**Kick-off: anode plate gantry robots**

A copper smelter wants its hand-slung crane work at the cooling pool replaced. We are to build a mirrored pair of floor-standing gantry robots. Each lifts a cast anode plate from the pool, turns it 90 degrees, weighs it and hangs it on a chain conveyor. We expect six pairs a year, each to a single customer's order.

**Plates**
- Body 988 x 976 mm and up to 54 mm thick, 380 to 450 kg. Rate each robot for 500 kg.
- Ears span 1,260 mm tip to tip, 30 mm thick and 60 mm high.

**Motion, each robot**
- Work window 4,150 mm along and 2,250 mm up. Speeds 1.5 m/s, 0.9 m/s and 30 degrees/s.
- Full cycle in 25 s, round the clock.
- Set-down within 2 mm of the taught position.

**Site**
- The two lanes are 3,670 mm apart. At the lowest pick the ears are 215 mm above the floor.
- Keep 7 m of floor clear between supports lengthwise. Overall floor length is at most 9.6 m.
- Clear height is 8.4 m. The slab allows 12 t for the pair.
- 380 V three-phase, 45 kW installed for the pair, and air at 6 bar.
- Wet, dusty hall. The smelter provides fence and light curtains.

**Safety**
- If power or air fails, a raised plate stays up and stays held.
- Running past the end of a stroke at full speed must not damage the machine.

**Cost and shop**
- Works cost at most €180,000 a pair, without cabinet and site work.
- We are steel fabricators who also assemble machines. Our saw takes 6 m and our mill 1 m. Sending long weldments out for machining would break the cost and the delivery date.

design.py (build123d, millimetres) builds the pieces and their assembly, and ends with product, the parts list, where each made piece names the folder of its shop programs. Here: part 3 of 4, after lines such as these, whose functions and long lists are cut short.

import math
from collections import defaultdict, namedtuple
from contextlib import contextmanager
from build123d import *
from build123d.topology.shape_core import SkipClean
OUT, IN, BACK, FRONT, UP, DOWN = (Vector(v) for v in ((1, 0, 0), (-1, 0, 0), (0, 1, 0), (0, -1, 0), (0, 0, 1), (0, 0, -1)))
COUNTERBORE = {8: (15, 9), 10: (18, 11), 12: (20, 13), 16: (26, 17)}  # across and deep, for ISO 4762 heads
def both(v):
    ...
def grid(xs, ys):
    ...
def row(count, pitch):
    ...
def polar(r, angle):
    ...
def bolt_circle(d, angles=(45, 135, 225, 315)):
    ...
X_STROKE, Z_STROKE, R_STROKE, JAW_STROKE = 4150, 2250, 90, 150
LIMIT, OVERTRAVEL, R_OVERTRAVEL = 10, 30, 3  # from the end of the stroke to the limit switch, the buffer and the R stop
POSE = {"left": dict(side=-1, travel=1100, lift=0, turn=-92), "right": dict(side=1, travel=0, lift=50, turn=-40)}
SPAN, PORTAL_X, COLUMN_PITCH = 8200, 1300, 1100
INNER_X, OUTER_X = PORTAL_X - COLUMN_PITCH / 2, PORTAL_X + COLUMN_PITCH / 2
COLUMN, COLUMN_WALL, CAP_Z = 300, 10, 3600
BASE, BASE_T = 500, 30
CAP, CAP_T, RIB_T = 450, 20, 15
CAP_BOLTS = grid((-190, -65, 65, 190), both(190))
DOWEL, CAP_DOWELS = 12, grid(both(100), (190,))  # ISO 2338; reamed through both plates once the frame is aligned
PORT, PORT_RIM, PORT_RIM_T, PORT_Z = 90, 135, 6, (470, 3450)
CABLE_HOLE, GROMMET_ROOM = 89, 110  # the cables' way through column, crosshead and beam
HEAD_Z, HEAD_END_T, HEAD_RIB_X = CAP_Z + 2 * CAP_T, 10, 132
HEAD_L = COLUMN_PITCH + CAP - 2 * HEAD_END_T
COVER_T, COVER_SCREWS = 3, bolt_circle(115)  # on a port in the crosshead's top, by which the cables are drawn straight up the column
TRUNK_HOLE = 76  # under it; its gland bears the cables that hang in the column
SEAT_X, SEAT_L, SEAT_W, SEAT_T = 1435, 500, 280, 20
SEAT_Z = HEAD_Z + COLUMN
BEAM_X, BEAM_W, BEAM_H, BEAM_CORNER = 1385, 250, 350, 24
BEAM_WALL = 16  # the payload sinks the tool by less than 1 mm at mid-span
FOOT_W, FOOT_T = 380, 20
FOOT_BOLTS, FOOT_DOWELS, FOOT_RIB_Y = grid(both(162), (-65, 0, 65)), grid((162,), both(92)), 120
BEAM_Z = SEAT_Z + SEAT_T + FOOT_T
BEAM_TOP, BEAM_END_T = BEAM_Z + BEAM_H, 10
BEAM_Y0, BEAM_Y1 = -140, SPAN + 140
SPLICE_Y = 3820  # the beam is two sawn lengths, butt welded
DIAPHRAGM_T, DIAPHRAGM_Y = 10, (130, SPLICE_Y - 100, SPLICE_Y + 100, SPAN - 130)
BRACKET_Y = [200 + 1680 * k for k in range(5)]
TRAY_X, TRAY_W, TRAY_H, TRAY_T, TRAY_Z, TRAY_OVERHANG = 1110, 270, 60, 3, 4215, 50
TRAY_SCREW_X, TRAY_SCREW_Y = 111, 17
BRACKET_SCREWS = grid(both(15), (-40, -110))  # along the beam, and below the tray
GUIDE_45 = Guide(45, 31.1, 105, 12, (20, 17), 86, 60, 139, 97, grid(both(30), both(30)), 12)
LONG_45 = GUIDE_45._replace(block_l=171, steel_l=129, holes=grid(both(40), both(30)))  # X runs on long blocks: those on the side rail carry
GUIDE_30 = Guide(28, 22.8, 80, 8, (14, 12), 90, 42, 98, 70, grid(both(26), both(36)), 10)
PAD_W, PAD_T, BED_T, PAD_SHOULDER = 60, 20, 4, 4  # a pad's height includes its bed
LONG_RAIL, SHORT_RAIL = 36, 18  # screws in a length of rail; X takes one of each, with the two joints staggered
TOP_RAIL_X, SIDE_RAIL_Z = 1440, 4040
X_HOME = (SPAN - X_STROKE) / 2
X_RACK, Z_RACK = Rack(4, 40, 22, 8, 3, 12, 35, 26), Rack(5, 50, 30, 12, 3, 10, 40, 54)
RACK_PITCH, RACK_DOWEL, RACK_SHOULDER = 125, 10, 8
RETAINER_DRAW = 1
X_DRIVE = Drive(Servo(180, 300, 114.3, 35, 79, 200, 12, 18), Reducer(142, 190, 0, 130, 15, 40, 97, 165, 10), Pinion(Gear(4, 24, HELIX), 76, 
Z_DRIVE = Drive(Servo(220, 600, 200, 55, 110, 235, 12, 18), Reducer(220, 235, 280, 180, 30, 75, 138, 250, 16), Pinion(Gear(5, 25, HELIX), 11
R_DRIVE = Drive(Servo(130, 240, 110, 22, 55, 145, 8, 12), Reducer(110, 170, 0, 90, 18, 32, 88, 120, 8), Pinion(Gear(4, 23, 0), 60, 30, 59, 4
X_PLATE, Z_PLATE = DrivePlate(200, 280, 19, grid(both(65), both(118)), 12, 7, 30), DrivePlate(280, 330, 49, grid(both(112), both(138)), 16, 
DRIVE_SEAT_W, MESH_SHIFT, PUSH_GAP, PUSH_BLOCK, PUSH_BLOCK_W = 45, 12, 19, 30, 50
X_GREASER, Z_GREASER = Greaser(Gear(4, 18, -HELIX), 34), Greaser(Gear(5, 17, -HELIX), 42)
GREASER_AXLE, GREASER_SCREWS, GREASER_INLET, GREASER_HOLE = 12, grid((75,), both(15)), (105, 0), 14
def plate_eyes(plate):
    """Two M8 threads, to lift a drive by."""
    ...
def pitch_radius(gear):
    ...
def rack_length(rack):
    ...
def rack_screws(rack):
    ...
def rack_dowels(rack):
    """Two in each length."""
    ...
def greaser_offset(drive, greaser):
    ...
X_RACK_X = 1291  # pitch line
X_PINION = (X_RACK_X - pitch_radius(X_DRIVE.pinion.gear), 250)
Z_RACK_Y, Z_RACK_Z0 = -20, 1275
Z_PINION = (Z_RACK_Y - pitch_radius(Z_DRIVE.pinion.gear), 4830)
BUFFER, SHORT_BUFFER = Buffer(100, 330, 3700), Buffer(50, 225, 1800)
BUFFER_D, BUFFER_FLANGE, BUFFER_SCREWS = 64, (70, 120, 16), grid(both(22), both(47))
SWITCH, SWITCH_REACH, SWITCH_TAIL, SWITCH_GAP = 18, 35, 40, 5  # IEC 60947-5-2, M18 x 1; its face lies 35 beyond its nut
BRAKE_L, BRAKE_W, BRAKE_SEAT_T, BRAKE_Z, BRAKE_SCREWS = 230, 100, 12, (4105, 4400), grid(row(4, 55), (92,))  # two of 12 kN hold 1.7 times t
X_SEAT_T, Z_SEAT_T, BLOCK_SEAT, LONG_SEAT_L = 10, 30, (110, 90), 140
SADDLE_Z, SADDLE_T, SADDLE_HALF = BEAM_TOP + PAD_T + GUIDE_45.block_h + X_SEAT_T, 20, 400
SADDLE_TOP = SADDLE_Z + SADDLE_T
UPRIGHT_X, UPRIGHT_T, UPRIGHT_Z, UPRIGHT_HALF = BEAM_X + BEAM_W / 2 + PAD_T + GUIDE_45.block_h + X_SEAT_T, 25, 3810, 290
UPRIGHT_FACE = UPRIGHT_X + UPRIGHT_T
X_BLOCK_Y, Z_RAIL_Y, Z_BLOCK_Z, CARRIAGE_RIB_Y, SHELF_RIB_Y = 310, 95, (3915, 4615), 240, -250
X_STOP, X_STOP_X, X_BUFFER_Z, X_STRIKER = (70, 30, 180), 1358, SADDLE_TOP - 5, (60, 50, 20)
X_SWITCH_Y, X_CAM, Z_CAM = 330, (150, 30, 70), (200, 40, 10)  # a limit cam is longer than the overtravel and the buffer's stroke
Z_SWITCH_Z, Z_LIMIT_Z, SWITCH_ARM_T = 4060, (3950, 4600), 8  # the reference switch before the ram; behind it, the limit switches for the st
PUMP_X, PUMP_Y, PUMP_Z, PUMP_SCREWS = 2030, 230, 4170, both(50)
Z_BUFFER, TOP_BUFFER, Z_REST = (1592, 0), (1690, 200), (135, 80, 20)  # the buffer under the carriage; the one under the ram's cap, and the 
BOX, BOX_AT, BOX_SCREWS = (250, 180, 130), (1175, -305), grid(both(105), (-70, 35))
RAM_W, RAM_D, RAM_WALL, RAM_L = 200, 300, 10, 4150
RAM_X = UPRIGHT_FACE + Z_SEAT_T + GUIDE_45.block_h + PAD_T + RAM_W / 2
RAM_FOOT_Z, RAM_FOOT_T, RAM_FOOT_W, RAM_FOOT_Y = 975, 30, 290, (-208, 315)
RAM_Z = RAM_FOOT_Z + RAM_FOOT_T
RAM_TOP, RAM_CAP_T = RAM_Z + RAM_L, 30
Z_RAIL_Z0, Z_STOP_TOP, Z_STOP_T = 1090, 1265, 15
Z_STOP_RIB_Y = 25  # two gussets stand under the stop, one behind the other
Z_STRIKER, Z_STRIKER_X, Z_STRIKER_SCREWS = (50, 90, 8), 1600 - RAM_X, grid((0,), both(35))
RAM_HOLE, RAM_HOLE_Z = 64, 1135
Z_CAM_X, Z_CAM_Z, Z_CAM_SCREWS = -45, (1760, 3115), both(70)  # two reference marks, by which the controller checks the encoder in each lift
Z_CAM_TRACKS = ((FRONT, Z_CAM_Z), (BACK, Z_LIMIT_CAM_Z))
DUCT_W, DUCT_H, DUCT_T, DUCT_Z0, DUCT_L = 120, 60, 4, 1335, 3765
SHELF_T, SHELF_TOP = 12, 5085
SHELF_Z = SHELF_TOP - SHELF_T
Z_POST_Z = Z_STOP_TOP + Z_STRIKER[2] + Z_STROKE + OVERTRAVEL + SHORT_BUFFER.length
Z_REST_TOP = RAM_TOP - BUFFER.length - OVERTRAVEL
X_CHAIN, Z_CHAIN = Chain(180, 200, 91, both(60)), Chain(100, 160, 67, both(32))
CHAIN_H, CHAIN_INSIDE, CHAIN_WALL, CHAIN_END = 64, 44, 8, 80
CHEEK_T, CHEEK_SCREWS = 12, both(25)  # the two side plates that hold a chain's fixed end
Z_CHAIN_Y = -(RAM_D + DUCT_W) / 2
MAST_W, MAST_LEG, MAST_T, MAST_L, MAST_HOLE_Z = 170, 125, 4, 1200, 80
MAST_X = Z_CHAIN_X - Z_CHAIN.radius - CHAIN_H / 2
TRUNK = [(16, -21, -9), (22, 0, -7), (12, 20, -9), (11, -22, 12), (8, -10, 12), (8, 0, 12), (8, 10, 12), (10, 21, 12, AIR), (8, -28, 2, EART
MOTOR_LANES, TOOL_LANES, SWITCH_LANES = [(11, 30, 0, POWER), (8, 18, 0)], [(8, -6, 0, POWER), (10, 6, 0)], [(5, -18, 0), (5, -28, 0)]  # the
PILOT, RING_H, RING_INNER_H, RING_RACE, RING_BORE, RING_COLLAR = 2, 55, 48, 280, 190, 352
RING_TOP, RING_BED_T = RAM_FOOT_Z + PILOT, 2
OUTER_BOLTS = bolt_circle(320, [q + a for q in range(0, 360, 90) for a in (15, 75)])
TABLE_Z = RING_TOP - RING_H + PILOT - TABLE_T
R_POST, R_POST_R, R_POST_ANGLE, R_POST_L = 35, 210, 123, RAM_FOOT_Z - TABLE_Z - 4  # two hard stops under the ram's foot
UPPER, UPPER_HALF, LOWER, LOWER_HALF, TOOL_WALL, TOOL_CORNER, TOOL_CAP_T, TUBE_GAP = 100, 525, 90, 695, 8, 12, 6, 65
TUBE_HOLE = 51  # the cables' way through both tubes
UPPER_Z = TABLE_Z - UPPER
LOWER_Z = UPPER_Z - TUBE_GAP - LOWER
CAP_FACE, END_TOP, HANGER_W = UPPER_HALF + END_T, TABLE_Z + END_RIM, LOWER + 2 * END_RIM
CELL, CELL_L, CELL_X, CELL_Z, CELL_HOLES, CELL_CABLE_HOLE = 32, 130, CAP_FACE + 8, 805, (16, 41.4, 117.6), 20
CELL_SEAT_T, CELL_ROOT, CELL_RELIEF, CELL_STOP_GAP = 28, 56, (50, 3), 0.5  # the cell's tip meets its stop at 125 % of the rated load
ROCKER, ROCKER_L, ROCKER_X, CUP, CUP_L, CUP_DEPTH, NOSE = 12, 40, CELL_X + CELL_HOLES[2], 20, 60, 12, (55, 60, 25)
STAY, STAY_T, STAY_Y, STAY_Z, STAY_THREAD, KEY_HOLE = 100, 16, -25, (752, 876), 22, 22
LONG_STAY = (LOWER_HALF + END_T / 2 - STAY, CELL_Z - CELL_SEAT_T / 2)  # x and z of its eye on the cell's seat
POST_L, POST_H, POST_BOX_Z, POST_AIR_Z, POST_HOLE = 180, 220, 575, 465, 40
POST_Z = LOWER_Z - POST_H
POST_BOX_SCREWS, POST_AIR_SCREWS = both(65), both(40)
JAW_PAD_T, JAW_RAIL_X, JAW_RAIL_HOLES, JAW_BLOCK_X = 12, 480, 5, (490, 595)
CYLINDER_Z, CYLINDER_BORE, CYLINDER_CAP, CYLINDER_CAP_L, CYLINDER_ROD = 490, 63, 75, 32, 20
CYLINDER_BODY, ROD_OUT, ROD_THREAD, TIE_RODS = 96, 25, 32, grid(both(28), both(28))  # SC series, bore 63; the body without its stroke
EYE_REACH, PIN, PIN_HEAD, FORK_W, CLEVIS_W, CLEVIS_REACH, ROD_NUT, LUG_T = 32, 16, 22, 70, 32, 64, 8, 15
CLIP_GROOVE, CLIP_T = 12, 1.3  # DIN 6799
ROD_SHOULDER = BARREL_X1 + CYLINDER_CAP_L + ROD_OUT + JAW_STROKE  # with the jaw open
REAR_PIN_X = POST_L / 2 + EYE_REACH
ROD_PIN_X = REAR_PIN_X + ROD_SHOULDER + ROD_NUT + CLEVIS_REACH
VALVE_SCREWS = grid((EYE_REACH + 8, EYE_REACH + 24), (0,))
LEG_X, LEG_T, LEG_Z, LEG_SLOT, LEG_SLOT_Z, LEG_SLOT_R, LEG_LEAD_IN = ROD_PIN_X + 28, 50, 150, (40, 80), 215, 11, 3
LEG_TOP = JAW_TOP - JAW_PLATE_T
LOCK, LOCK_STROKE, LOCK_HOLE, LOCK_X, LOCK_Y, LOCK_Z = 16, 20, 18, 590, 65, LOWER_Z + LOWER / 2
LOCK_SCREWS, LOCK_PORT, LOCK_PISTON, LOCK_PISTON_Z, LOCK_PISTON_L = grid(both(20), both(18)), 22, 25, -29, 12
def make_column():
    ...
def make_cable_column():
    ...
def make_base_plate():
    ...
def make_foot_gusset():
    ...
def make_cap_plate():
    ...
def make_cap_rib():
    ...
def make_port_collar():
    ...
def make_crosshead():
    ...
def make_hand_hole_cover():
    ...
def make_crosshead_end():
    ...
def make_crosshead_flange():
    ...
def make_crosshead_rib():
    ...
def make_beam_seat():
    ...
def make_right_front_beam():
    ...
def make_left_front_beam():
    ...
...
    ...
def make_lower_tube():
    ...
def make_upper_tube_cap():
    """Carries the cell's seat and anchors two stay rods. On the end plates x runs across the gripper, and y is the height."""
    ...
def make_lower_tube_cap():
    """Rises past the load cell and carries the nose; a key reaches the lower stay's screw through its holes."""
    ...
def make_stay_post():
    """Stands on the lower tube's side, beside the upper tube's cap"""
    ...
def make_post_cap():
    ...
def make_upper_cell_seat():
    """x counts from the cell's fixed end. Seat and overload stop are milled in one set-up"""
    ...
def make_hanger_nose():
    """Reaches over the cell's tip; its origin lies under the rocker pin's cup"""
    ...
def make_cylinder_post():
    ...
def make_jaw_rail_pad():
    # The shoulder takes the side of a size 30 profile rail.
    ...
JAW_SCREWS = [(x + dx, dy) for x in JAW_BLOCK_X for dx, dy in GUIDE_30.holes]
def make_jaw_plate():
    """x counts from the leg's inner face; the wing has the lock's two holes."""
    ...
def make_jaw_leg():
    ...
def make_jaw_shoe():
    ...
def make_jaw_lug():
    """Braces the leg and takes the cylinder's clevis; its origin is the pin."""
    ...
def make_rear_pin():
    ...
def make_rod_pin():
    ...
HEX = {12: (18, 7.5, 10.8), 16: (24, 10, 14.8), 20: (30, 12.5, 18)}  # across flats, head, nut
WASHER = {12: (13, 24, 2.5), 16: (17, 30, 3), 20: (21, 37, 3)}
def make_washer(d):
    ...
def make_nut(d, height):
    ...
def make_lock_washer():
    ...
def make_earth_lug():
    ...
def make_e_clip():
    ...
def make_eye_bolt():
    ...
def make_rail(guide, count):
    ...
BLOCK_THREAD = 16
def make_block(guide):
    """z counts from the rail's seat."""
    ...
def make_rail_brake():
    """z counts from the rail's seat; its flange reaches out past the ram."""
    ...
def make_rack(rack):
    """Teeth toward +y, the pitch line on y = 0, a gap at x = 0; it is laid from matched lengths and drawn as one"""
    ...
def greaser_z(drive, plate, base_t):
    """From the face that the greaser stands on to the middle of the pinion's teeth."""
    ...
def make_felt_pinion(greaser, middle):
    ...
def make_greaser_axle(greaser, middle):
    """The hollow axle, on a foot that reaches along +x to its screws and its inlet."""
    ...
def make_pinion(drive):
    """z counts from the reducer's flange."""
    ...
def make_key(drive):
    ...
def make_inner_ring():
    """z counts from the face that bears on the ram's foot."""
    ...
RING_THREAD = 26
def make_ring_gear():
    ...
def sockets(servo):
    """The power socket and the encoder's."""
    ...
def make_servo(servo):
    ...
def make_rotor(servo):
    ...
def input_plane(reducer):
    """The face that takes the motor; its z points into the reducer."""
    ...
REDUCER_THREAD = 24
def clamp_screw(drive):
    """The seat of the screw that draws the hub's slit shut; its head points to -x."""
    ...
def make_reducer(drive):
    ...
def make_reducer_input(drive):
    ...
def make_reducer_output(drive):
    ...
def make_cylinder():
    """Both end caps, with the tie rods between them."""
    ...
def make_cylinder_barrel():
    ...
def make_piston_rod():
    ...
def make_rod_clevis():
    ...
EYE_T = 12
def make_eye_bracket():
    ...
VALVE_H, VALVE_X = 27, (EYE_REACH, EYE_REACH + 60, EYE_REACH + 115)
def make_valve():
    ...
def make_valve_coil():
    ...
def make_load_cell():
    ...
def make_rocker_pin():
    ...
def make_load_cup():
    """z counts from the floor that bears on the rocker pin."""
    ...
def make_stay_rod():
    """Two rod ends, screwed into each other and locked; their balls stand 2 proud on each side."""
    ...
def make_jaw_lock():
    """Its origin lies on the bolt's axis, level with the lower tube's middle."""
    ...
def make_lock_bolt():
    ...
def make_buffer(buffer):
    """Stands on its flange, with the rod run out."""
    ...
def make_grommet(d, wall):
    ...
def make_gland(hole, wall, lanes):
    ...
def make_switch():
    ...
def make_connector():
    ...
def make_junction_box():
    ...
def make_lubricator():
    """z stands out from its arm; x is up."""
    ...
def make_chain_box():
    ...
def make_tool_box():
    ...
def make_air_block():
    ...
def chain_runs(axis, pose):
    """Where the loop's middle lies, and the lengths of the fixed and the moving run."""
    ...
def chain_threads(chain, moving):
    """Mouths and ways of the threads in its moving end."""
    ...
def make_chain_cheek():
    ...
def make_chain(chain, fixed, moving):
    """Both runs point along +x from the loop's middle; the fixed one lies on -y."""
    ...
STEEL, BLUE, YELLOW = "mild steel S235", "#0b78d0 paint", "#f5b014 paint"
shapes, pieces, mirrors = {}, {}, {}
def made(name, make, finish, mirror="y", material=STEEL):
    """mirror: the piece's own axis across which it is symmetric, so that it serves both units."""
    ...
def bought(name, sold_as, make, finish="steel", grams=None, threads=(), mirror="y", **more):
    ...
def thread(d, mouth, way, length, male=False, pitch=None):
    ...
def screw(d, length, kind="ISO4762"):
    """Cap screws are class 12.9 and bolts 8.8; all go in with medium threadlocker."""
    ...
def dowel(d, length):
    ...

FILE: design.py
def list_pieces():
    for name, make, mirror in (("Column", make_column, "x"), ("Cable column", make_cable_column, "x"), ("Base plate", make_base_plate, "x"), ("Foot gusset", make_foot_gusset, "z"),
                               ("Cap plate", make_cap_plate, "x"), ("Cap rib", make_cap_rib, "z"), ("Crosshead", make_crosshead, "y"), ("Crosshead end", make_crosshead_end, "x"),
                               ("Crosshead flange", make_crosshead_flange, "x"), ("Crosshead rib", make_crosshead_rib, "z"), ("Beam seat", make_beam_seat, "y"),
                               ("Hand hole cover", make_hand_hole_cover, "y"), ("Tray bracket", make_tray_bracket, "y"), ("R bracket", make_r_bracket, "y"), ("R switch holder", make_r_switch_holder, "y")):
        made(name, make, BLUE, mirror)
    for name, make, mirror in (("Left front beam", make_left_front_beam, "x"), ("Right front beam", make_right_front_beam, "x"), ("Rear beam", make_rear_beam, "y"),
                               ("Beam diaphragm", make_beam_diaphragm, "x"), ("Beam end", make_beam_end, "x"), ("Beam foot", make_beam_foot, "y"), ("Beam gusset", make_beam_gusset, "z"),
                               ("Rail pad", make_rail_pad, "x"), ("X rack pad", make_x_rack_pad, "x"), ("X stop", make_x_stop, "x"), ("X cam", make_x_cam, "y"),
                               ("Front tray", make_front_tray, "y"), ("Rear tray", make_rear_tray, "y"), ("Saddle", make_saddle, "z"), ("Upright", make_upright, "z"),
                               ("Carriage rib", make_carriage_rib, "z"), ("X block seat", make_x_block_seat, "y"), ("Z block seat", make_z_block_seat, "y"), ("Shelf", make_shelf, "z"),
                               ("Shelf rib", make_shelf_rib, "z"), ("Mast", make_mast, "y"), ("Stop post", make_stop_post, "y"), ("Push block", make_push_block, "y"),
                               ("Switch arm", make_switch_arm, "y"), ("Pump arm", make_pump_arm, "y"), ("Towing bracket", make_towing_bracket, "x"),
                               ("Z datum seat", make_z_datum_seat, "x"), ("X drive seat", make_x_drive_seat, "y"), ("Z drive seat", make_z_drive_seat, "y"), ("Brake seat", make_brake_seat, "y"),
                               ("Z push block", make_z_push_block, "y"), ("X striker", make_x_striker, "y"), ("Z rest", make_z_rest, "y"), ("Z rail pad", make_z_rail_pad, "x"),
                               ("Left ram", make_left_ram, "x"), ("Right ram", make_right_ram, "x"), ("Z rack pad", make_z_rack_pad, "x"), ("Ram foot", make_ram_foot, "x"),
                               ("Ram cap", make_ram_cap, "z"), ("Ram gusset", make_ram_gusset, "z"), ("Duct", make_duct, "y"), ("Z stop", make_z_stop, "z"),
                               ("Left front guard", make_left_front_guard, "x"), ("Right front guard", make_right_front_guard, "x"),
                               ("Left rear guard", make_left_rear_guard, "x"), ("Right rear guard", make_right_rear_guard, "x"), ("Turntable", make_turntable, "y"), ("Tool gusset", make_tool_gusset, "z"),
                               ("Upper tube", make_upper_tube, "y"), ("Lower tube", make_lower_tube, "y"), ("Upper tube cap", make_upper_tube_cap, "y"), ("Lower tube cap", make_lower_tube_cap, "y"),
                               ("Post cap", make_post_cap, "y"), ("Upper cell seat", make_upper_cell_seat, "y"), ("Hanger nose", make_hanger_nose, "y"), ("Stay post", make_stay_post, "y"),
                               ("Cylinder post", make_cylinder_post, "x"), ("Jaw rail pad", make_jaw_rail_pad, "x"), ("Jaw plate", make_jaw_plate, "y"), ("Jaw leg", make_jaw_leg, "y"),
                               ("Jaw shoe", make_jaw_shoe, "y"), ("Jaw lug", make_jaw_lug, "z"), ("R stop post", make_r_stop_post, "y")):
        made(name, make, YELLOW, mirror)
    for name, make in (("X drive plate", make_x_drive_plate), ("Z drive plate", make_z_drive_plate), ("R drive plate", make_r_drive_plate), ("Z cam", make_z_cam),
                       ("Z striker", make_z_striker), ("Large retainer", make_large_retainer), ("Small retainer", make_small_retainer), ("Z retainer", make_z_retainer)):
        made(name, make, "blackened steel")
    made("Port collar", make_port_collar, "#d9d2c3 paint")
    for name, make in (("Rear pin", make_rear_pin), ("Rod pin", make_rod_pin)):
        made(name, make, "blackened steel", material="steel C45")

    for name in ("Cable column", "Left ram", "Right ram"):
        pieces[name]["inside"] = "blackened steel"  # mill scale

    for d in WASHER:
        bought(f"Washer M{d}", f"ISO7089 M{d}", lambda d=d: make_washer(d), "zinc steel")
    bought("Nut M12", "ISO4032 M12", lambda: make_nut(12, HEX[12][2]), "zinc steel")
    bought("Rod nut", "ISO4035 M16x1.5", lambda: make_nut(16, ROD_NUT), "zinc steel")
    bought("Cup nut", "ISO4035 M20", lambda: make_nut(CUP, CUP / 2), "zinc steel")
    bought("Lock washer", "DIN 6798 A serrated lock washer M8", make_lock_washer, "zinc steel", material="spring steel")
    bought("Earth lug", "crimp ring lug M8 for an earth wire, tinned", make_earth_lug, "nickel", material="copper")
    bought("E-clip", f"DIN6799 {CLIP_GROOVE}", make_e_clip, "blackened steel")
    bought("Eye bolt", "DIN 580 lifting eye bolt M20", make_eye_bolt, "zinc steel", 450, [thread(20, (0, 0, 0), DOWN, 30, male=True)])
    for name, guide, count in (("X rail", GUIDE_45, LONG_RAIL), ("Short X rail", GUIDE_45, SHORT_RAIL), ("Z rail", GUIDE_45, LONG_RAIL), ("Jaw rail", GUIDE_30, JAW_RAIL_HOLES)):
        bought(name, f"profile guide rail, {guide.w} x {guide.h}, {count * guide.pitch} long, hardened and ground" + ", matched for a butt joint" * ("X" in name),
               lambda g=guide, n=count: make_rail(g, n), material="hardened shaft steel")
    for name, make in (("X rail bed", lambda: make_rail_bed(LONG_RAIL + SHORT_RAIL)), ("Z rail bed", lambda: make_rail_bed(LONG_RAIL)), ("X rack bed", lambda: make_rack_bed(X_RACK)),
                       ("Z rack bed", lambda: make_rack_bed(Z_RACK)), ("Ring bed", make_ring_bed)):
        grams = round(0.0016 * make().volume)
        bought(name, f"steel-filled epoxy resin, levelling compound for machine guideways, {grams} g", make, "dark grey plastic", grams, mirror="x", material="resin")
    bought("Rail brake", "safety brake for a size 45 profile rail, 12 kN, applied by springs and released by air at 6 bar", make_rail_brake, "blackened steel", 12000, mirror="x")
    for name, guide, size, grams in (("Guide block", GUIDE_45, 45, 2800), ("Long guide block", LONG_45, "45, long, C 125 kN", 3600), ("Jaw block", GUIDE_30, 30, 1100)):
        bought(name, f"linear ball guide block size {size}, with end seals, scrapers and grease reservoir", lambda g=guide: make_block(g), "blackened steel", grams,
               [thread(guide.thread, (x, y, guide.block_h), DOWN, BLOCK_THREAD + 2) for x, y in guide.holes])
    for axis, rack in (("X", X_RACK), ("Z", Z_RACK)):
        bought(f"{axis} rack", f"helical rack, module {rack.module}, {rack.size} x {rack.size} x {rack_length(rack)}, hardened and ground", lambda r=rack: make_rack(r), "blackened steel", mirror="x", material="steel C45")
    for axis, drive, rating, motor_grams, reducer_grams in (("X", X_DRIVE, "5.5 kW 3000 rpm 17.5 Nm 12 A, 24 V brake 30 Nm", 24000, 17000), ("Z", Z_DRIVE, "15 kW 2000 rpm 72 Nm 32 A, 24 V brake 100 Nm", 85000, 80000),
                                                            ("R", R_DRIVE, "2 kW 2000 rpm 9.5 Nm 5 A, 24 V brake 16 Nm", 10500, 9000)):
        servo, reducer, pinion, disc, ratio = drive
        motor, face = f"AC servo motor 380 V {rating}, absolute encoder, thermal protector", input_plane(reducer)
        gearbox = f"{'right-angle ' * bool(reducer.elbow)}planetary gearbox size {reducer.size}, {ratio}:1, with clamping hub"
        bought(f"{axis} motor", motor, lambda s=servo: make_servo(s), "#4a4c50 paint" if axis == "Z" else "black paint", 0.75 * motor_grams)
        bought(f"{axis} rotor", motor, lambda s=servo: make_rotor(s), grams=0.25 * motor_grams)
        bought(f"{axis} reducer", gearbox, lambda d=drive: make_reducer(d), "grey paint", 0.68 * reducer_grams,
               [thread(reducer.screw, (x, y, 0), DOWN, REDUCER_THREAD) for x, y in bolt_circle(reducer.circle)]
               + [thread(servo.screw, face.from_local_coords(spot), face.z_dir, REDUCER_THREAD) for spot in bolt_circle(servo.circle)])
        bought(f"{axis} reducer input", gearbox, lambda d=drive: make_reducer_input(d), "steel", 0.07 * reducer_grams, [thread(8, clamp_screw(drive) + OUT * 7, OUT, 15)])
        bought(f"{axis} reducer output", gearbox, lambda d=drive: make_reducer_output(d), "steel", 0.25 * reducer_grams, [thread(disc.screw, (0, 0, reducer.reach), DOWN, 2.25 * disc.screw)])
        bought(f"{axis} pinion", f"{'helical' if pinion.gear.helix else 'spur'} pinion, module {pinion.gear.module}, {pinion.gear.teeth} teeth, keyed bore {reducer.shaft}, hardened and ground",
               lambda d=drive: make_pinion(d), material="case-hardening steel 16MnCr5")
        bought(f"{axis} key", "DIN 6885 A parallel key {} x {} x {}".format(*pinion.key), lambda d=drive: make_key(d), material="steel C45")
    for axis, greaser, middle in (("X", X_GREASER, greaser_z(X_DRIVE, X_PLATE, SADDLE_T)), ("Z", Z_GREASER, greaser_z(Z_DRIVE, Z_PLATE, UPRIGHT_T))):
        felt = f"felt lubricating pinion, helical, module {greaser.gear.module}, {greaser.gear.teeth} teeth, on a hollow axle"
        bought(f"{axis} felt pinion", felt, lambda g=greaser, z=middle: make_felt_pinion(g, z), "#d9d2c3 plastic", material="felt")
        bought(f"{axis} felt axle", felt, lambda g=greaser, z=middle: make_greaser_axle(g, z), "blackened steel", threads=[thread(8, (x, y, 0), UP, 20) for x, y in GREASER_SCREWS], material="steel C45")
    slewing = "four-point slewing ring bearing, sealed, with grease nipples, 92 external teeth of module 4"
    bought("Slewing ring", slewing, make_inner_ring, grams=12000)
    bought("Ring gear", slewing, make_ring_gear, "#5c5550 paint", 15000, [thread(12, (x, y, -RING_H), UP, RING_THREAD) for x, y in OUTER_BOLTS])
    cylinder = f"tie-rod pneumatic cylinder, SC series, double acting, bore {CYLINDER_BORE}, stroke {JAW_STROKE}, 6 bar, with rear clevis and reed switches"
    bought("Cylinder", cylinder, make_cylinder, "black paint", 1400, [thread(4, (x, y, CYLINDER_CAP / 2), DOWN, 10) for x, y in VALVE_SCREWS])
    bought("Cylinder barrel", cylinder, make_cylinder_barrel, "aluminium", 400)
    bought("Piston rod", cylinder, make_piston_rod, "chrome", 850, [thread(16, (ROD_SHOULDER, 0, 0), OUT, ROD_THREAD, male=True, pitch=1.5)])
    bought("Rod clevis", "ISO 8140 rod clevis M16x1.5", make_rod_clevis, "blackened steel", 320, [thread(16, (-CLEVIS_REACH, 0, 0), OUT, 32, pitch=1.5)])
    bought("Eye bracket", "rear eye bracket for an SC cylinder of bore 63", make_eye_bracket, "black paint", 700)
    valve = "5/3 solenoid valve G1/4, exhaust centre, two coils of 24 V 3 W at one end, with exhaust silencers"
    bought("Valve", valve, make_valve, "aluminium", 160)
    bought("Valve coil", valve, make_valve_coil, "black plastic", 90)
    lock = f"single-acting pneumatic locking cylinder, stroke {LOCK_STROKE}; its hardened bolt d {LOCK} is thrown by a spring and drawn at 6 bar; with position sensor"
    bought("Jaw lock", lock, make_jaw_lock, "black paint", 750)
    bought("Lock bolt", lock, make_lock_bolt, grams=180)
    bought("Load cell", "shear-beam load cell 1 t, IP67, 2 mV/V, 0.4 mm deflection at rated load", make_load_cell, "stainless steel", 950)
    bought("Rocker pin", f"hardened rocker pin {ROCKER} x {ROCKER_L} for a shear-beam load cell", make_rocker_pin, "stainless steel", material="stainless steel 420")
    bought("Load cup", f"hardened load cup M{CUP} for a rocker pin", make_load_cup, "stainless steel", threads=[thread(CUP, (0, 0, -CUP_DEPTH), UP, CUP_L, male=True)], material="stainless steel 420")
    bought("Stay rod", f"weighing stay rod with two M12 rod ends, {STAY} between centres", make_stay_rod, "zinc steel", 240)
    for name, buffer, grams in (("Buffer", BUFFER, 5500), ("Short buffer", SHORT_BUFFER, 4200)):
        bought(name, f"hydraulic shock absorber d {BUFFER_D} with flange, stroke {buffer.stroke}, {buffer.joules} J", lambda b=buffer: make_buffer(b), "blackened steel", grams)
    for name, d, wall in (("Crosshead", CABLE_HOLE, COLUMN_WALL + CAP_T), ("Beam", CABLE_HOLE, BEAM_WALL), ("Tray", CABLE_HOLE, TRAY_T), ("Mast", CABLE_HOLE, MAST_T), ("Ram", RAM_HOLE, RAM_WALL)):
        bought(f"{name} grommet", f"cable grommet for a {d} mm hole in a {wall} mm wall", lambda d=d, wall=wall: make_grommet(d, wall), "black rubber", material="rubber EPDM")
    bought("Cable clamp", f"split cable gland with strain relief, for a {TUBE_HOLE} mm hole", lambda: make_gland(TUBE_HOLE, TOOL_WALL, TOOL_LANES), "black rubber", material="rubber EPDM")
    bought("Trunk clamp", f"split cable gland with strain relief for {len(TRUNK)} lines, for a {TRUNK_HOLE} mm hole", lambda: make_gland(TRUNK_HOLE, COLUMN_WALL, TRUNK), "black rubber", material="rubber EPDM")
    for name, kind in (("Proximity switch", "inductive proximity switch"), ("Limit switch", "fail-safe inductive limit switch")):
        bought(name, f"{kind} M18x1, 24 V, 8 mm, with lock nut and M12 plug", make_switch, "nickel", 70, [thread(SWITCH, (0, 0, 0), DOWN, SWITCH_REACH - 5, male=True, pitch=1)])
    bought("Chain box", "plug-in terminal box IP65, 690 V 100 A, with earth bar and a bulkhead for the air hose", make_chain_box, YELLOW, 3500, mirror="x")
    bought("Base connector", "heavy-duty modular connector, supply inlet, 690 V 100 A, with signal and air modules", make_connector, "grey paint", 1400, mirror="x")
    bought("Junction box", "plug-in junction box IP65, 690 V 100 A, with fieldbus inputs, earth bar and a monitored 3/2 safety valve 24 V for the rail brakes", make_junction_box, "dark grey paint", 4500, [thread(6, (x, y, 0), UP, 12) for x, y in BOX_SCREWS], mirror="x")
    bought("Lubricator", "electric grease pump 24 V 30 W with reservoir and distributor", make_lubricator, "black plastic", 3500, [thread(8, (0, y, 0), UP, 16) for y in PUMP_SCREWS])
    bought("Tool box", "fieldbus I/O module IP67, 24 V, with two load cell inputs", make_tool_box, "dark grey plastic", 450)
    bought("Air block", "air manifold, 10 bar, with a 3/2 dump valve and a 3/2 valve for the jaw locks, both 24 V 1 W, and a pressure switch", make_air_block, "aluminium", 220)
    bought("Chain cheek", "end bracket for an energy chain, one side", make_chain_cheek, "black plastic", 70, [thread(6, (x, 0, 0), UP, 14) for x in CHEEK_SCREWS])
    for hand, pose in POSE.items():
        for axis, chain in (("X", X_CHAIN), ("Z", Z_CHAIN)):
            _, fixed, moving = chain_runs(axis, pose)
            length = fixed + moving + math.pi * chain.radius
            bought(f"{hand.title()} {axis} chain", f"energy chain {chain.width} x {CHAIN_H}, radius {chain.radius}, {length:.0f} long, with a steel end bracket and strain-relief combs", lambda c=chain, f=fixed, m=moving: make_chain(c, f, m),
                   "black plastic", round(length * chain.width / 60), [thread(6, mouth, way, (CHAIN_H - CHAIN_INSIDE) / 2) for mouth, way in chain_threads(chain, moving)], mirror="z", material="PA6-GF30")


# ---- Putting it together

places, bodies, order = defaultdict(list), defaultdict(list, frame=[]), [[]]
joins, joints, stops, couples, drives, tools, cables, mounted, carries = ([] for _ in range(9))
solids = {}


def solid(piece):
    if piece not in solids:
        solids[piece] = shapes[piece]()
    return solids[piece]


def copies(piece):
    return [place * solid(piece) for place in places[piece]]


def standing(way):
    return dict(along=way, up=way.cross(UP))


def hanging(way):
    return dict(along=way, up=way.cross(DOWN))


@contextmanager
def aside(name):
    """What is built inside is a group of its own."""
    order.append([])
    yield "@" + name
    steps = order.pop()
    order[-1].append({"group": name, "steps": steps})


class Link:
    """A body of one unit, with its own frame; the left unit is the mirror image of the right."""

    def __init__(self, hand, body="frame", place=Location()):
        self.hand, self.name, self.side, self.place = hand, body, POSE[hand]["side"], place
        self.body = body if body == "frame" else f"{hand} {body}"

    def child(self, body, place=Location()):
        return Link(self.hand, body, self.place * place)

    def point(self, p):
        v = (self.place * Pos(Vector(p))).position
        return Vector(self.side * v.X, v.Y, v.Z)

    def way(self, v):
        return self.point(v) - self.point((0, 0, 0))

    def put(self, piece, p, up=UP, along=None):
        along = along or (BACK if abs(up.X) > 0.9 else (OUT - up * up.X).normalized())
        origin, x, z = self.point(p), self.way(along), self.way(up)
        if self.side < 0 and mirrors[piece] == "x":
            x = -x
        if self.side < 0 and mirrors[piece] == "z":
            box = solid(piece).bounding_box()
            origin, z = origin + z * round(box.min.Z + box.max.Z, 3), -z
        places[piece].append(Plane(origin, x_dir=x, z_dir=z).location)
        bodies[self.body].append(name := f"{piece}-{len(places[piece])}")
        return name

    def step(self, names, come, travel=60, then=None):
        """then: a second move on the way out, where the first doesn't lead into the open."""
        way_in = {"path": [self.way(come) * travel, self.way(then)]} if then else {"from": self.way(come), "travel": travel} if come else {}
        order[-1].append({"put": names, **way_in})

    def add(self, piece, points, come, travel=60, weld=(), then=None, **turn):
        """Puts a copy at each point in one step, and MAG welds each to the copies named."""
        names = [self.put(piece, p, **turn) for p in points]
        self.step(names, come, travel, then)
        joins.extend([name, other, "weld"] for name in names for other in weld)
        return names

    def screws(self, d, length, points, out, kind="ISO4762", washer=False, then=None, past=0):
        """Each point lies on the face under the head; out is the way the head points; past: how far it has to come alongside something."""
        if washer:
            self.add(f"Washer M{d}", points, out, 10, then=then, up=out)
            points = [Vector(p) + out * WASHER[d][2] for p in points]
        return self.add(screw(d, length, kind), points, out, length + 20 + past, then=then, up=out)

    def dowels(self, d, length, points, out, into):
        """Each point lies on the face that the dowel ends flush with."""
        names = self.add(dowel(d, length), [Vector(p) - out * length for p in points], out, length + 20, up=out)
        joins.extend([name, into, "press"] for name in names)

    def pour(self, piece, p, on, **turn):
        order[-1].append({"put": [name := self.put(piece, p, **turn)], "in_place": "poured"})
        joins.append([name, on, "glue"])

    def joint(self, name, kind, moves, p, axis, **more):
        joints.append({"name": f"{self.hand} {name}", "type": kind, "on": self.body, "moves": moves.body, "at": self.point(p), "axis": self.way(axis) * (self.side if kind == "hinge" else 1), **more})
        return joints[-1]["name"]


def build_column(frame, x, y, ported):
    with aside(f"{frame.hand} column at {x:.0f}, {y}") as column:
        base = frame.add("Base plate", [(x, y, 0)], None)
        tube = frame.add("Cable column" if ported else "Column", [(x, y, BASE_T)], UP, weld=base)
        cap = frame.add("Cap plate", [(x, y, CAP_Z)], UP, weld=tube)
        for way in (OUT, BACK, IN, FRONT):
            wall = Vector(x, y) + way * COLUMN / 2
            frame.add("Foot gusset", [wall + UP * BASE_T], way, 120, base + tube, **standing(way))
            frame.add("Cap rib", [wall + UP * CAP_Z], way, 100, cap + tube, **hanging(way))
        if ported:
            frame.add("Port collar", [(x, y - COLUMN / 2, z) for z in PORT_Z], FRONT, weld=tube, up=FRONT)
    frame.step([column], UP, 200)
    mounted.extend(base)


def build_portal(frame, y):
    """Returns the beam's seat."""
    for x in (INNER_X, OUTER_X):
        build_column(frame, x, y, ported=(x, y) == (OUTER_X, 0))
    flanges = {}
    with aside(f"{frame.hand} crosshead at {y}") as crosshead:
        tube = frame.add("Crosshead", [(PORTAL_X, y, HEAD_Z + COLUMN / 2)], None)
        for way in (OUT, IN):
            frame.add("Crosshead end", [Vector(PORTAL_X, y, HEAD_Z + COLUMN / 2) + way * HEAD_L / 2], way, weld=tube, up=way)
        for x in (INNER_X, OUTER_X):
            flanges[x], = frame.add("Crosshead flange", [(x, y, CAP_Z + CAP_T)], DOWN, weld=tube)
            for way in (FRONT, BACK):
                frame.add("Crosshead rib", [Vector(x + dx, y, HEAD_Z) + way * COLUMN / 2 for dx in both(HEAD_RIB_X)], way, 100, tube + [flanges[x]], **standing(way))
        seat, = frame.add("Beam seat", [(SEAT_X, y, SEAT_Z)], UP, weld=tube)
        if y == 0:
            frame.add("Crosshead grommet", [(BEAM_X, y, SEAT_Z + SEAT_T)], UP)
    frame.step([crosshead], UP, 200)
    for way in (FRONT, BACK):
        frame.screws(20, 45, [(x + dx, y + dy, CAP_Z) for x in flanges for dx, dy in CAP_BOLTS if dy * way.Y > 0], DOWN, "ISO4017", washer=True, then=way * 100)
    for x, plate in flanges.items():
        frame.dowels(DOWEL, 2 * CAP_T, [(x + dx, y + dy, HEAD_Z) for dx, dy in CAP_DOWELS], UP, plate)
    if y == 0:
        joins.append([*frame.add("Trunk clamp", [(OUTER_X, y, HEAD_Z + COLUMN_WALL)], UP, COLUMN + 20, along=BACK), *tube, "press"])
    frame.add("Hand hole cover", [(OUTER_X, y, SEAT_Z)], UP)
    frame.screws(6, 12, [(OUTER_X + dx, y + dy, SEAT_Z + COVER_T) for dx, dy in COVER_SCREWS], UP, "ISO7380")
    return seat


def lay_rail(link, piece, guide, count, middle, along, up, length):
    link.add(piece, [middle], up, up=up, along=along)
    link.screws(guide.screw, length, [middle + along * s + up * (guide.h - guide.bore[1]) for s in row(count, guide.pitch)], up)


def lay_rack(link, axis, rack, strip, middle, along, up, screw_length, dowel_length):
    """Bed, rack, screws and dowels; middle lies under the pitch line, where the pad is welded on."""
    link.pour(f"{axis} rack bed", middle + up * (rack.pad_t - BED_T), strip, up=up, along=along)
    name, = link.add(f"{axis} rack", [middle + up * rack.pad_t], up, up=up, along=along)
    top = Plane(middle + up * (rack.pad_t + rack.size), x_dir=along, z_dir=up)
    link.screws(rack.screw, screw_length, [top.from_local_coords((x, y, -COUNTERBORE[rack.screw][1])) for x, y in rack_screws(rack)], up)
    link.dowels(RACK_DOWEL, dowel_length, [top.from_local_coords(spot) for spot in rack_dowels(rack)], up, strip)
    return name


X_RAILS = ((Vector(TOP_RAIL_X, SPAN / 2, BEAM_TOP), UP), (Vector(BEAM_X + BEAM_W / 2, SPAN / 2, SIDE_RAIL_Z), OUT))  # the pads' middle, and their way up

X_RACK_AT = Vector(X_RACK_X, SPAN / 2 + X_PINION[1], BEAM_TOP)
X_RAIL_L = (LONG_RAIL + SHORT_RAIL) * GUIDE_45.pitch
X_STOP_GAP = SADDLE_HALF + X_STRIKER[2] + OVERTRAVEL + BUFFER.length


def fit_buffer(link, piece, p, way, screw_length):
    name, = link.add(piece, [p], way, 40, up=way)
    foot = Plane(Vector(p) + way * BUFFER_FLANGE[2], x_dir=OUT, z_dir=way)
    link.screws(10, screw_length, [foot.from_local_coords(spot) for spot in BUFFER_SCREWS], way)
    return name


def build_beam(frame, seats):
    """Returns the rack and the two buffers."""
    mid = BEAM_Z + BEAM_H / 2
    ends = ((X_HOME, FRONT), (X_HOME + X_STROKE, BACK))
    lengths = []
    for name, y0, y1, inside in ((f"{frame.hand.title()} front beam", BEAM_Y0, SPLICE_Y, DIAPHRAGM_Y[:2]), ("Rear beam", SPLICE_Y, BEAM_Y1, DIAPHRAGM_Y[2:])):
        with aside(f"{frame.hand} beam from {y0}") as group:
            tube = frame.add(name, [(BEAM_X, y0 if name != "Rear beam" or frame.side > 0 else y1, mid)], None)
            for y, way in zip(inside, (FRONT, BACK)):
                frame.add("Beam diaphragm", [(BEAM_X, y + DIAPHRAGM_T / 2, mid)], way, 320, tube, up=FRONT)
        lengths.append((group, tube))
    (front_group, front), (rear_group, rear) = lengths
    joins.append([*front, *rear, "weld"])  # MAG butt weld; the V that is ground on both ends first is left undrawn

    def under(y):
        return front if y < SPLICE_Y else rear
    with aside(f"{frame.hand} beam") as beam:
        frame.step([front_group], None)
        frame.step([rear_group], BACK)
        for y, end, way in ((0, BEAM_Y0, FRONT), (SPAN, BEAM_Y1, BACK)):
            frame.add("Beam end", [(BEAM_X, end, mid)], way, weld=under(y), up=way)
            foot = frame.add("Beam foot", [(BEAM_X, y, BEAM_Z - FOOT_T)], DOWN, weld=under(y))
            for side in (OUT, IN):
                frame.add("Beam gusset", [Vector(BEAM_X, y + dy, BEAM_Z) + side * BEAM_W / 2 for dy in both(FOOT_RIB_Y)], side, 100, under(y) + foot, **standing(side))
        for y, way in ends:
            end = Vector(X_STOP_X, y, BEAM_TOP)
            stop = frame.add("X stop", [end + way * (X_STOP_GAP + X_STOP[1] / 2)], UP, weld=under(y))
            frame.add("Tool gusset", [end + way * (X_STOP_GAP + X_STOP[1])], UP, 200, under(y) + stop, **standing(way))
            frame.add("X cam", [end + way * (X_SWITCH_Y + LIMIT + X_CAM[0] / 2)], UP, weld=under(y), along=BACK)
        rack_strip, *rail_strips = (frame.add(piece, [middle], up, weld=front + rear, up=up, along=BACK)[0] for piece, (middle, up) in zip(("X rack pad", "Rail pad", "Rail pad"), ((X_RACK_AT, UP), *X_RAILS)))
        frame.add("Beam grommet", [(BEAM_X, 0, BEAM_Z)], DOWN, up=DOWN)
        buffers = [fit_buffer(frame, "Buffer", Vector(X_STOP_X, y, X_BUFFER_Z) + way * X_STOP_GAP, -way, 40) for y, way in ends]
    frame.step([beam], UP, 200)
    frame.screws(16, 40, [(BEAM_X + x, y + dy, BEAM_Z) for y in seats for x, dy in FOOT_BOLTS], UP, "ISO4017", washer=True)
    for y, seat in seats.items():
        frame.dowels(DOWEL, 35, [(BEAM_X + x, y + dy, BEAM_Z) for x, dy in FOOT_DOWELS], UP, seat)
    for (middle, up), strip, way in zip(X_RAILS, rail_strips, (FRONT, BACK)):  # the beds are cast on the erected beam, so that its sag and twist drop out
        frame.pour("X rail bed", middle + up * (PAD_T - BED_T), strip, up=up, along=BACK)
        for piece, count, end in (("X rail", LONG_RAIL, way), ("Short X rail", SHORT_RAIL, -way)):
            lay_rail(frame, piece, GUIDE_45, count, middle + up * PAD_T + end * (X_RAIL_L - count * GUIDE_45.pitch) / 2, BACK, up, 30)
    rack = lay_rack(frame, "X", X_RACK, rack_strip, X_RACK_AT, BACK, UP, 50, 60)
    wall = BEAM_X - BEAM_W / 2
    frame.add("Tray bracket", [(wall, y, TRAY_Z) for y in BRACKET_Y], IN)
    frame.screws(8, 20, [(wall - tray_bracket_sheet().t, y + dy, TRAY_Z + z) for y in BRACKET_Y for dy, z in BRACKET_SCREWS], IN)
    for piece, (y0, _, screws) in (("Front tray", FRONT_TRAY), ("Rear tray", REAR_TRAY)):
        frame.add(piece, [(TRAY_X, y0, TRAY_Z)], UP, 150, along=BACK)
        frame.screws(6, 10, [(TRAY_X + x, y, TRAY_Z + TRAY_T) for x, y in grid(both(TRAY_SCREW_X), screws)], UP, "ISO7380")
    return rack, buffers


def rolled_to(gear, s, along, teeth):
    """The way a tooth points on a pinion that stands s along a rack from its middle gap."""
    angle = s / pitch_radius(gear)
    return -teeth * math.cos(angle) - along * math.sin(angle)


def build_drive(link, axis, drive, face, tooth, motor_along, plate, toward):
    """Reducer, pinion and motor. face: the reducer's flange, its z along the output; toward: the way into mesh. Returns the pinion's joint and copy, the motor's copies and its sockets."""
    servo, reducer, pinion, disc, ratio = drive
    shaft, rotor = link.child(f"{axis} pinion"), link.child(f"{axis} rotor")
    seat, out = face.origin, face.z_dir
    inlet = Plane(face.location * input_plane(reducer).location)
    feed = inlet.z_dir
    with aside(f"{link.hand} {axis} reducer") as group:
        hub, output = rotor.put(f"{axis} reducer input", inlet.origin, feed, inlet.x_dir), shaft.put(f"{axis} reducer output", seat, out, tooth)
        link.step([link.put(f"{axis} reducer", seat, out, face.x_dir), hub, output], None)
        link.add(f"{axis} drive plate", [seat + out * plate.t], out, 130, up=-out, along=toward)
        grip = plate.t - COUNTERBORE[reducer.screw][1]
        link.screws(reducer.screw, 5 * round((grip + 1.5 * reducer.screw) / 5), [face.from_local_coords((x, y, grip)) for x, y in bolt_circle(reducer.circle)], out)
        shaft.add(f"{axis} key", [seat], tooth, 8, then=out * 110, up=out, along=tooth)
        gear, = shaft.add(f"{axis} pinion", [seat], out, 110, up=out, along=tooth)
        floor = seat + out * (reducer.reach + RETAINER_DRAW)
        shaft.add(disc.name, [floor], out, up=out)
        shaft.screws(disc.screw, disc.length, [floor + out * disc.t], out, "ISO10642")
    if pinion.gear.helix:  # helical teeth are pushed into mesh from the side, by a screw that then stays locked
        link.step([group], -toward, MESH_SHIFT, -out * 600)
        edge = seat + out * (plate.t + plate.seat - plate.push_block + PUSH_BLOCK / 2) - toward * plate.l / 2
        with aside(f"{link.hand} {axis} push screw") as push:
            link.add(screw(12, 70, "ISO4017"), [edge - toward * 70], None, up=-toward)
            link.add("Nut M12", [edge - toward * (PUSH_GAP + PUSH_BLOCK)], toward, 70, up=-toward)
        link.step([push], -toward, 60)
    else:
        link.step([group], -out, 130)
    length = 5 * math.ceil((plate.t + plate.seat + WASHER[plate.screw][2] + 1.1 * plate.screw) / 5)
    for pair in (plate.slots[2:], plate.slots[:2]):
        link.screws(plate.screw, length, [seat + toward * x + out.cross(toward) * y for x, y in pair], -out, washer=True, then=None if pinion.gear.helix else -toward * 250)
    motor = [link.put(f"{axis} motor", inlet.origin, feed, motor_along), rotor.put(f"{axis} rotor", inlet.origin, feed)]
    link.step(motor, -feed, servo.reach + 30)
    link.screws(servo.screw, 5 * round((servo.flange + 1.5 * servo.screw) / 5), [inlet.from_local_coords((x, y, -servo.flange)) for x, y in bolt_circle(servo.circle)], -feed, past=servo.length)
    x, y, z = clamp_screw(drive)
    rotor.add(screw(8, 20), [inlet.from_local_coords((x, link.side * y, z))], -inlet.x_dir, servo.size / 2 + 30, up=-inlet.x_dir)
    joins.append([motor[1], hub, "clamp"])
    turns = link.joint(f"{axis} pinion", "hinge", shaft, seat + out * pinion.teeth_z, out)
    couples.append({"follows": link.joint(f"{axis} motor", "hinge", rotor, inlet.origin, feed), "drive": turns, "ratio": ratio, "between": [hub, output], "unit": True})
    at = Plane(inlet.origin, x_dir=motor_along, z_dir=feed)
    return turns, gear, motor, [at.from_local_coords(p) for p in sockets(servo)]


def build_greaser(link, axis, drive, greaser, foot, base_t, tooth, turns, pinion, leaves):
    """foot: the face that it stands on, at the drive's axis; its x points to the felt pinion. turns, pinion: the drive's joint and copy."""
    felt, away, out = link.child(f"{axis} felt pinion"), foot.x_dir, foot.z_dir
    ratio = -drive.pinion.gear.teeth / greaser.gear.teeth
    turned_by = math.degrees(math.atan2(tooth.dot(foot.y_dir), tooth.dot(away)))
    own = Plane(foot.origin + away * greaser_offset(drive, greaser), x_dir=away, z_dir=out)
    wheel = felt.put(f"{axis} felt pinion", own.origin, out, (-away).rotate(Axis((0, 0, 0), out), 180 / greaser.gear.teeth + ratio * turned_by))
    link.step([link.put(f"{axis} felt axle", own.origin, out, away), wheel], away, MESH_SHIFT, leaves * 400)
    link.screws(8, base_t + 15, [own.from_local_coords((x, y, -base_t)) for x, y in GREASER_SCREWS], -out)
    couples.append({"follows": link.joint(f"{axis} felt pinion", "hinge", felt, own.origin, out), "drive": turns, "ratio": ratio, "between": [wheel, pinion]})


Z_SWITCH_REACH = RAM_D / 2 + Z_CAM[2] + SWITCH_GAP + SWITCH_REACH
Z_SWITCHES = (("Proximity switch", FRONT, Z_SWITCH_Z), *[("Limit switch", BACK, z) for z in Z_LIMIT_Z])


def build_carriage(carriage):
    """Returns the two strikers, the ram's rest and the buffer for the top of its stroke."""
    beyond = carriage.place.position.Y - (SPAN - X_RAIL_L) / 2 + LONG_45.block_l  # to just off the rails' near ends
    for middle, up in X_RAILS:
        for y in (X_BLOCK_Y, -X_BLOCK_Y):
            carriage.add("Long guide block", [Vector(middle.X, y, middle.Z) + up * PAD_T], FRONT, beyond + y, up=up, along=BACK)
    with aside(f"{carriage.hand} carriage") as weldment:
        upright = carriage.add("Upright", [(UPRIGHT_X, 0, UPRIGHT_Z)], None, up=OUT, along=BACK)
        carriage.add("X block seat", [(UPRIGHT_X, y, z) for y, z in SIDE_BLOCKS], IN, weld=upright, up=IN, along=BACK)
        for piece, y in zip(("Z datum seat", "Z block seat"), both(Z_RAIL_Y)):
            carriage.add(piece, [(UPRIGHT_FACE, y, z) for z in Z_BLOCK_Z], OUT, weld=upright, up=OUT, along=DOWN)
        carriage.add("Brake seat", [(UPRIGHT_FACE, Z_RAIL_Y + BRAKE_SCREWS[0][1], z) for z in BRAKE_Z], OUT, weld=upright, up=OUT, along=UP)
        carriage.add("Z drive seat", [(UPRIGHT_X, Z_PINION[0], Z_PINION[1] + z) for _, z in plate_eyes(Z_PLATE)], IN, weld=upright, up=IN, along=BACK)
        carriage.add("Stop post", [(*Z_BUFFER, Z_POST_Z)], DOWN, weld=upright)
        carriage.add("Z push block", [(UPRIGHT_X, Z_PINION[0] - Z_PLATE.l / 2 - PUSH_GAP - PUSH_BLOCK / 2, Z_PINION[1])], IN, weld=upright, up=IN, along=BACK)
        ledge = (UPRIGHT_FACE, TOP_BUFFER[1], Z_REST_TOP - Z_REST[2])
        rest = carriage.add("Z rest", [ledge], OUT, weld=upright)
        carriage.add("Tool gusset", [ledge], OUT, 150, upright + rest, **hanging(OUT))
        saddle = carriage.add("Saddle", [(UPRIGHT_X, 0, SADDLE_Z)], IN, weld=upright)
        carriage.add("X block seat", [(x, y, SADDLE_Z) for x, y in TOP_BLOCKS], DOWN, weld=saddle, up=DOWN, along=BACK)
        carriage.add("X drive seat", [(X_PINION[0], X_PINION[1] + y, SADDLE_TOP) for _, y in plate_eyes(X_PLATE)], UP, weld=saddle)
        carriage.add("Push block", [(X_PINION[0] - X_PLATE.l / 2 - PUSH_GAP - PUSH_BLOCK / 2, X_PINION[1], SADDLE_TOP)], UP, weld=saddle)
        strikers = [carriage.add("X striker", [Vector(X_STOP_X, 0, X_BUFFER_Z) + way * SADDLE_HALF], way, weld=saddle, up=way)[0] for way in (FRONT, BACK)]
        carriage.add("Carriage rib", [(UPRIGHT_X, y, SADDLE_TOP) for y in both(CARRIAGE_RIB_Y)], UP, weld=upright + saddle, **standing(IN))
        shelf = carriage.add("Shelf", [(UPRIGHT_X, 0, SHELF_Z)], UP, weld=upright)
        carriage.add("Shelf rib", [(UPRIGHT_X, SHELF_RIB_Y, SHELF_Z)], DOWN, weld=upright + shelf, **hanging(IN))
        carriage.add("Mast", [(MAST_X, Z_CHAIN_Y, SHELF_TOP)], UP, weld=shelf)
        for _, way, z in Z_SWITCHES:
            carriage.add("Switch arm", [Vector(UPRIGHT_FACE, 0, z) + way * Z_SWITCH_REACH], OUT, weld=upright, up=-way)
        carriage.add("Pump arm", [(UPRIGHT_FACE, PUMP_Y, PUMP_Z)], OUT, weld=upright, up=BACK)
    carriage.step([weldment], (OUT + UP).normalized(), 300)
    for centre, way in zip(TOP_BLOCKS, (FRONT, BACK)):
        carriage.screws(12, 45, [(x, y, SADDLE_TOP) for x, y in block_screws([centre], TOP_BLOCK_HOLES)], UP, then=way * 200)
    carriage.screws(12, 50, [(UPRIGHT_FACE, y, z) for y, z in SIDE_BLOCK_SCREWS], OUT)
    return strikers, rest[0], fit_buffer(carriage, "Short buffer", (*Z_BUFFER, Z_POST_Z), DOWN, 30)


Z_RACK_AT = Vector(-RAM_W / 2, Z_RACK_Y, Z_RACK_Z0 + rack_length(Z_RACK) / 2)


def build_ram(carriage, ram):
    """Returns the rack, the cap's buffer, the striker and the two stop posts. The crane holds the ram by its eye until the rail brakes are screwed on."""
    face, length = -RAM_W / 2, LONG_RAIL * GUIDE_45.pitch
    rails = [(Vector(face, y, Z_RAIL_Z0 + length / 2), DOWN if y > 0 else UP) for y in both(Z_RAIL_Y)]
    with aside(f"{ram.hand} ram") as group:
        tube = ram.add(f"{ram.hand.title()} ram", [(0, 0, RAM_Z)], None)
        foot = ram.add("Ram foot", [(0, 0, RAM_FOOT_Z)], DOWN, weld=tube)
        ram.add("Ram cap", [(0, 0, RAM_TOP)], UP, weld=tube)
        posts = ram.add("R stop post", [(*polar(R_POST_R, a), RAM_FOOT_Z - R_POST_L) for a in both(R_POST_ANGLE)], DOWN, weld=foot)
        ram.add("Ram gusset", [(face, y, RAM_Z) for y in both(Z_RAIL_Y)], IN, weld=tube + foot, **standing(IN))
        stop = ram.add("Z stop", [(face, 0, Z_STOP_TOP - Z_STOP_T)], IN, weld=tube)
        ram.add("Tool gusset", [(face, y, Z_STOP_TOP - Z_STOP_T) for y in both(Z_STOP_RIB_Y)], IN, 130, tube + stop, **hanging(IN))
        rack_strip, = ram.add("Z rack pad", [Z_RACK_AT], IN, weld=tube, up=IN, along=DOWN)
        rail_strips = ram.add("Z rail pad", [middle for middle, _ in rails], IN, weld=tube, up=IN, along=UP)
        ram.add("Duct", [(RAM_W / 2, Z_CHAIN_Y, DUCT_Z0)], FRONT, weld=tube, up=IN, along=UP)
        ram.pour("Ring bed", (0, 0, RING_TOP), foot[0])
        for (middle, along), strip in zip(rails, rail_strips):
            ram.pour("Z rail bed", middle + IN * (PAD_T - BED_T), strip, up=IN, along=along)
            lay_rail(ram, "Z rail", GUIDE_45, LONG_RAIL, middle + IN * PAD_T, along, IN, 30)
        rack = lay_rack(ram, "Z", Z_RACK, rack_strip, Z_RACK_AT, DOWN, IN, 60, 80)
        top = Z_RAIL_Z0 + length + POSE[ram.hand]["lift"]
        for z in sorted(Z_BLOCK_Z + BRAKE_Z):
            piece, ys = ("Rail brake", [Z_RAIL_Y]) if z in BRAKE_Z else ("Guide block", both(Z_RAIL_Y))
            carriage.add(piece, [(RAM_X + face - PAD_T, y, z) for y in ys], UP, top - z + GUIDE_45.block_l, then=IN * 150, up=IN, along=UP)
        for way, levels in Z_CAM_TRACKS:
            cams = [Vector(Z_CAM_X, 0, z) + way * RAM_D / 2 for z in levels]
            ram.add("Z cam", cams, way, up=way, along=UP)
            ram.screws(6, 20, [p + way * Z_CAM[2] + UP * z for p in cams for z in Z_CAM_SCREWS], way, "ISO10642")
        striker, = ram.add("Z striker", [(Z_STRIKER_X, 0, Z_STOP_TOP)], UP)
        ram.screws(6, 20, [(Z_STRIKER_X + x, y, Z_STOP_TOP + Z_STRIKER[2]) for x, y in Z_STRIKER_SCREWS], UP, "ISO10642")
        buffer = fit_buffer(ram, "Buffer", (TOP_BUFFER[0] - RAM_X, TOP_BUFFER[1], RAM_TOP), DOWN, 40)
        ram.add("Eye bolt", [(0, 0, RAM_TOP + RAM_CAP_T)], UP)
    ram.step([group], OUT, 700)
    for level in Z_BLOCK_Z:
        carriage.screws(12, 70, [(UPRIGHT_X, y, z) for y, z in block_screws(grid(both(Z_RAIL_Y), (level,)))], IN, then=IN * 550)
    carriage.screws(12, 50, [(UPRIGHT_FACE + Z_SEAT_T, Z_RAIL_Y + y, level + z) for level in BRAKE_Z for z, y in BRAKE_SCREWS], OUT)
    return rack, buffer, striker, posts


def build_jaw(tool, name):
    """One end of the gripper: rail, cylinder, jaw and lock. tool's x points to that end."""
    jaw, bolt, across = tool.child(name), tool.child(f"{name} lock"), BACK * tool.side
    rail = Vector(JAW_RAIL_X, 0, LOWER_Z - JAW_PAD_T)
    rear, rod = Vector(REAR_PIN_X, 0, CYLINDER_Z), Vector(ROD_PIN_X, 0, CYLINDER_Z)
    lay_rail(tool, "Jaw rail", GUIDE_30, JAW_RAIL_HOLES, rail, OUT, DOWN, 20)
    tool.add("Eye bracket", [rear], OUT)
    tool.screws(8, 20, [rear + Vector(EYE_T - EYE_REACH, y, z) for y, z in TIE_RODS], OUT)
    with aside(f"{tool.hand} {name} cylinder") as cylinder:
        caps, barrel, piston = (link.put(piece, rear) for link, piece in ((tool, "Cylinder"), (tool, "Cylinder barrel"), (jaw, "Piston rod")))
        tool.step([caps, barrel, piston], None)
        jaw.add("Rod nut", [rear + OUT * ROD_SHOULDER], OUT, up=OUT)
        jaw.add("Rod clevis", [rod], OUT)
        tool.step([tool.put(piece, rear + UP * CYLINDER_CAP / 2) for piece in ("Valve", "Valve coil")], UP)
        tool.screws(4, 35, [rear + Vector(x, y, CYLINDER_CAP / 2 + VALVE_H) for x, y in VALVE_SCREWS], UP)
    tool.step([cylinder], OUT, 80)
    with aside(f"{tool.hand} {name}") as group:
        plate = jaw.add("Jaw plate", [(LEG_X, 0, LEG_TOP)], None)
        leg = jaw.add("Jaw leg", [(LEG_X + LEG_T, 0, LEG_SLOT_Z)], DOWN, weld=plate, up=IN, along=UP)
        jaw.add("Jaw shoe", [(LEG_X, 0, LEG_SLOT_Z)], IN, weld=leg, up=IN, along=UP)
        jaw.add("Jaw lug", [rod], DOWN, weld=plate + leg, **standing(OUT))
        jaw.add("Jaw block", [(x, 0, rail.Z) for x in JAW_BLOCK_X], UP, up=DOWN)
        jaw.screws(10, 30, [(x, y, LEG_TOP) for x, y in JAW_SCREWS], DOWN)
    tool.step([group], OUT, 300)
    for link, piece, p, grip in ((tool, "Rear pin", rear, FORK_W), (jaw, "Rod pin", rod, CLEVIS_W)):
        link.add(piece, [p + FRONT * grip / 2], FRONT, grip + 20, up=FRONT)
        link.add("E-clip", [p + BACK * (grip / 2 + 0.32)], DOWN, 25, up=BACK, along=UP)
    axis = Vector(LOCK_X, 0, LOCK_Z) + across * LOCK_Y
    lock = [tool.put("Jaw lock", axis), bolt.put("Lock bolt", axis)]
    tool.step(lock, UP, LOCK_STROKE, across * 100)
    tool.screws(8, 50, [axis + across * (LOCK_Y - LOWER / 2) + Vector(x, 0, z) for x, z in LOCK_SCREWS], across)
    draws = tool.joint(f"{name} lock", "slide", bolt, axis, UP, range=[0, LOCK_STROKE])
    stops.extend({"joint": draws, "at": at, "between": lock[::-1]} for at in (0, LOCK_STROKE))
    drives.append({"joint": draws, "by": lock, "rated": 110, "peak": 170, "speed": 200})
    slide = tool.joint(name, "slide", jaw, rod, IN, range=[0, JAW_STROKE], after={draws: LOCK_STROKE})
    stops.extend({"joint": slide, "at": at, "between": [piston, caps]} for at in (0, JAW_STROKE))
    drives.append({"joint": slide, "by": [barrel, piston], "rated": 1680, "peak": 1870, "speed": 150})
    carries.append({"on": leg, "newtons": 2450})


def build_tool(tool):
    """Returns the turntable. Both grippers are of one hand."""
    ends, across = [tool.child("tool", Rot(0, 0, a)) for a in (0, 180)], BACK * tool.side
    table_place, facing = Rot(0, 0, R_STROKE / 2), dict(up=OUT, along=across)
    with aside(f"{tool.hand} upper frame") as upper:
        tube = tool.add("Upper tube", [(0, 0, UPPER_Z + UPPER / 2)], None)
        table = tool.child("tool", table_place).add("Turntable", [(0, 0, TABLE_Z)], UP, weld=tube)
        for end in ends:
            cap = end.add("Upper tube cap", [(UPPER_HALF, 0, 0)], OUT, weld=tube, **facing)
            end.add("Tool gusset", [(x, UPPER / 2, TABLE_Z) for x in both(35)], BACK, 150, tube + table, **hanging(BACK))
            end.add("Upper cell seat", [(CELL_X, 0, CELL_Z - CELL_SEAT_T)], OUT, weld=cap)
    tool.step([upper], DOWN)
    tool.child("tool", table_place).screws(12, 45, [(x, y, TABLE_Z) for x, y in OUTER_BOLTS], DOWN)
    stays = [Vector(CAP_FACE, 0, z) + across * STAY_Y for z in STAY_Z]
    for end in ends:
        end.add("Load cell", [(CELL_X, 0, CELL_Z)], OUT, 20, then=UP * 130)
        end.screws(12, 55, [(CELL_X + x, 0, CELL_Z + CELL) for x in CELL_HOLES[:2]], UP)
        end.add("Stay rod", stays, OUT, 200, **facing)
        end.screws(12, 35, [p + OUT * STAY_T for p in stays], OUT)
    with aside(f"{tool.hand} lower frame") as lower:
        tube = tool.add("Lower tube", [(0, 0, LOWER_Z + LOWER / 2)], None)
        post = tool.add("Cylinder post", [(0, 0, POST_Z)], DOWN, weld=tube)
        tool.add("Post cap", [(0, 0, POST_Z - TOOL_CAP_T)], DOWN, weld=post)
        for end in ends:
            cap = end.add("Lower tube cap", [(LOWER_HALF, 0, 0)], OUT, weld=tube, **facing)
            end.add("Hanger nose", [(ROCKER_X, 0, TABLE_Z - NOSE[2])], UP, weld=cap)
            end.add("Stay post", [(UPPER_HALF, 0, 0)], across, weld=tube, **facing)
            end.add("Jaw rail pad", [(JAW_RAIL_X, 0, LOWER_Z)], DOWN, weld=tube, up=DOWN)
    tool.step([lower], DOWN, 300)
    order[-1][-1]["turn"] = {"at": tool.point((0, 0, LOWER_Z)), "axis": UP, "angle": 15}  # its noses swing in over the cells
    tool.add("Cable clamp", [(0, 0, LOWER_Z + LOWER)], UP, 25, then=FRONT * 120, along=Vector(polar(1, 90 - POSE[tool.hand]["turn"])))
    for end in ends:
        rocker = Vector(ROCKER_X, 0, CELL_Z + CELL / 2)
        end.add("Rocker pin", [rocker], UP, 100)
        end.add("Load cup", [rocker + UP * ROCKER_L], UP)
        end.add("Cup nut", [(ROCKER_X, 0, TABLE_Z)], UP)
        end.screws(12, 35, [p + across * STAY + OUT * STAY_T for p in stays], OUT)
    eye = Vector(LONG_STAY[0], 0, LONG_STAY[1]) - across * HANGER_W / 2
    ends[1].add("Stay rod", [eye], -across, up=-across, along=OUT)
    ends[1].screws(12, 35, [eye - across * STAY_T + OUT * x for x in (0, STAY)], -across)
    for end, name in zip(ends, ("jaw A", "jaw B")):
        build_jaw(end, name)
    for piece, z, screws in (("Tool box", POST_BOX_Z, POST_BOX_SCREWS), ("Air block", POST_AIR_Z, POST_AIR_SCREWS)):
        tool.add(piece, [(0, LOWER / 2, z)], BACK, up=BACK)
        tool.screws(6, 12, [(x, LOWER / 2 + 4, z) for x in screws], BACK)
    return table[0]
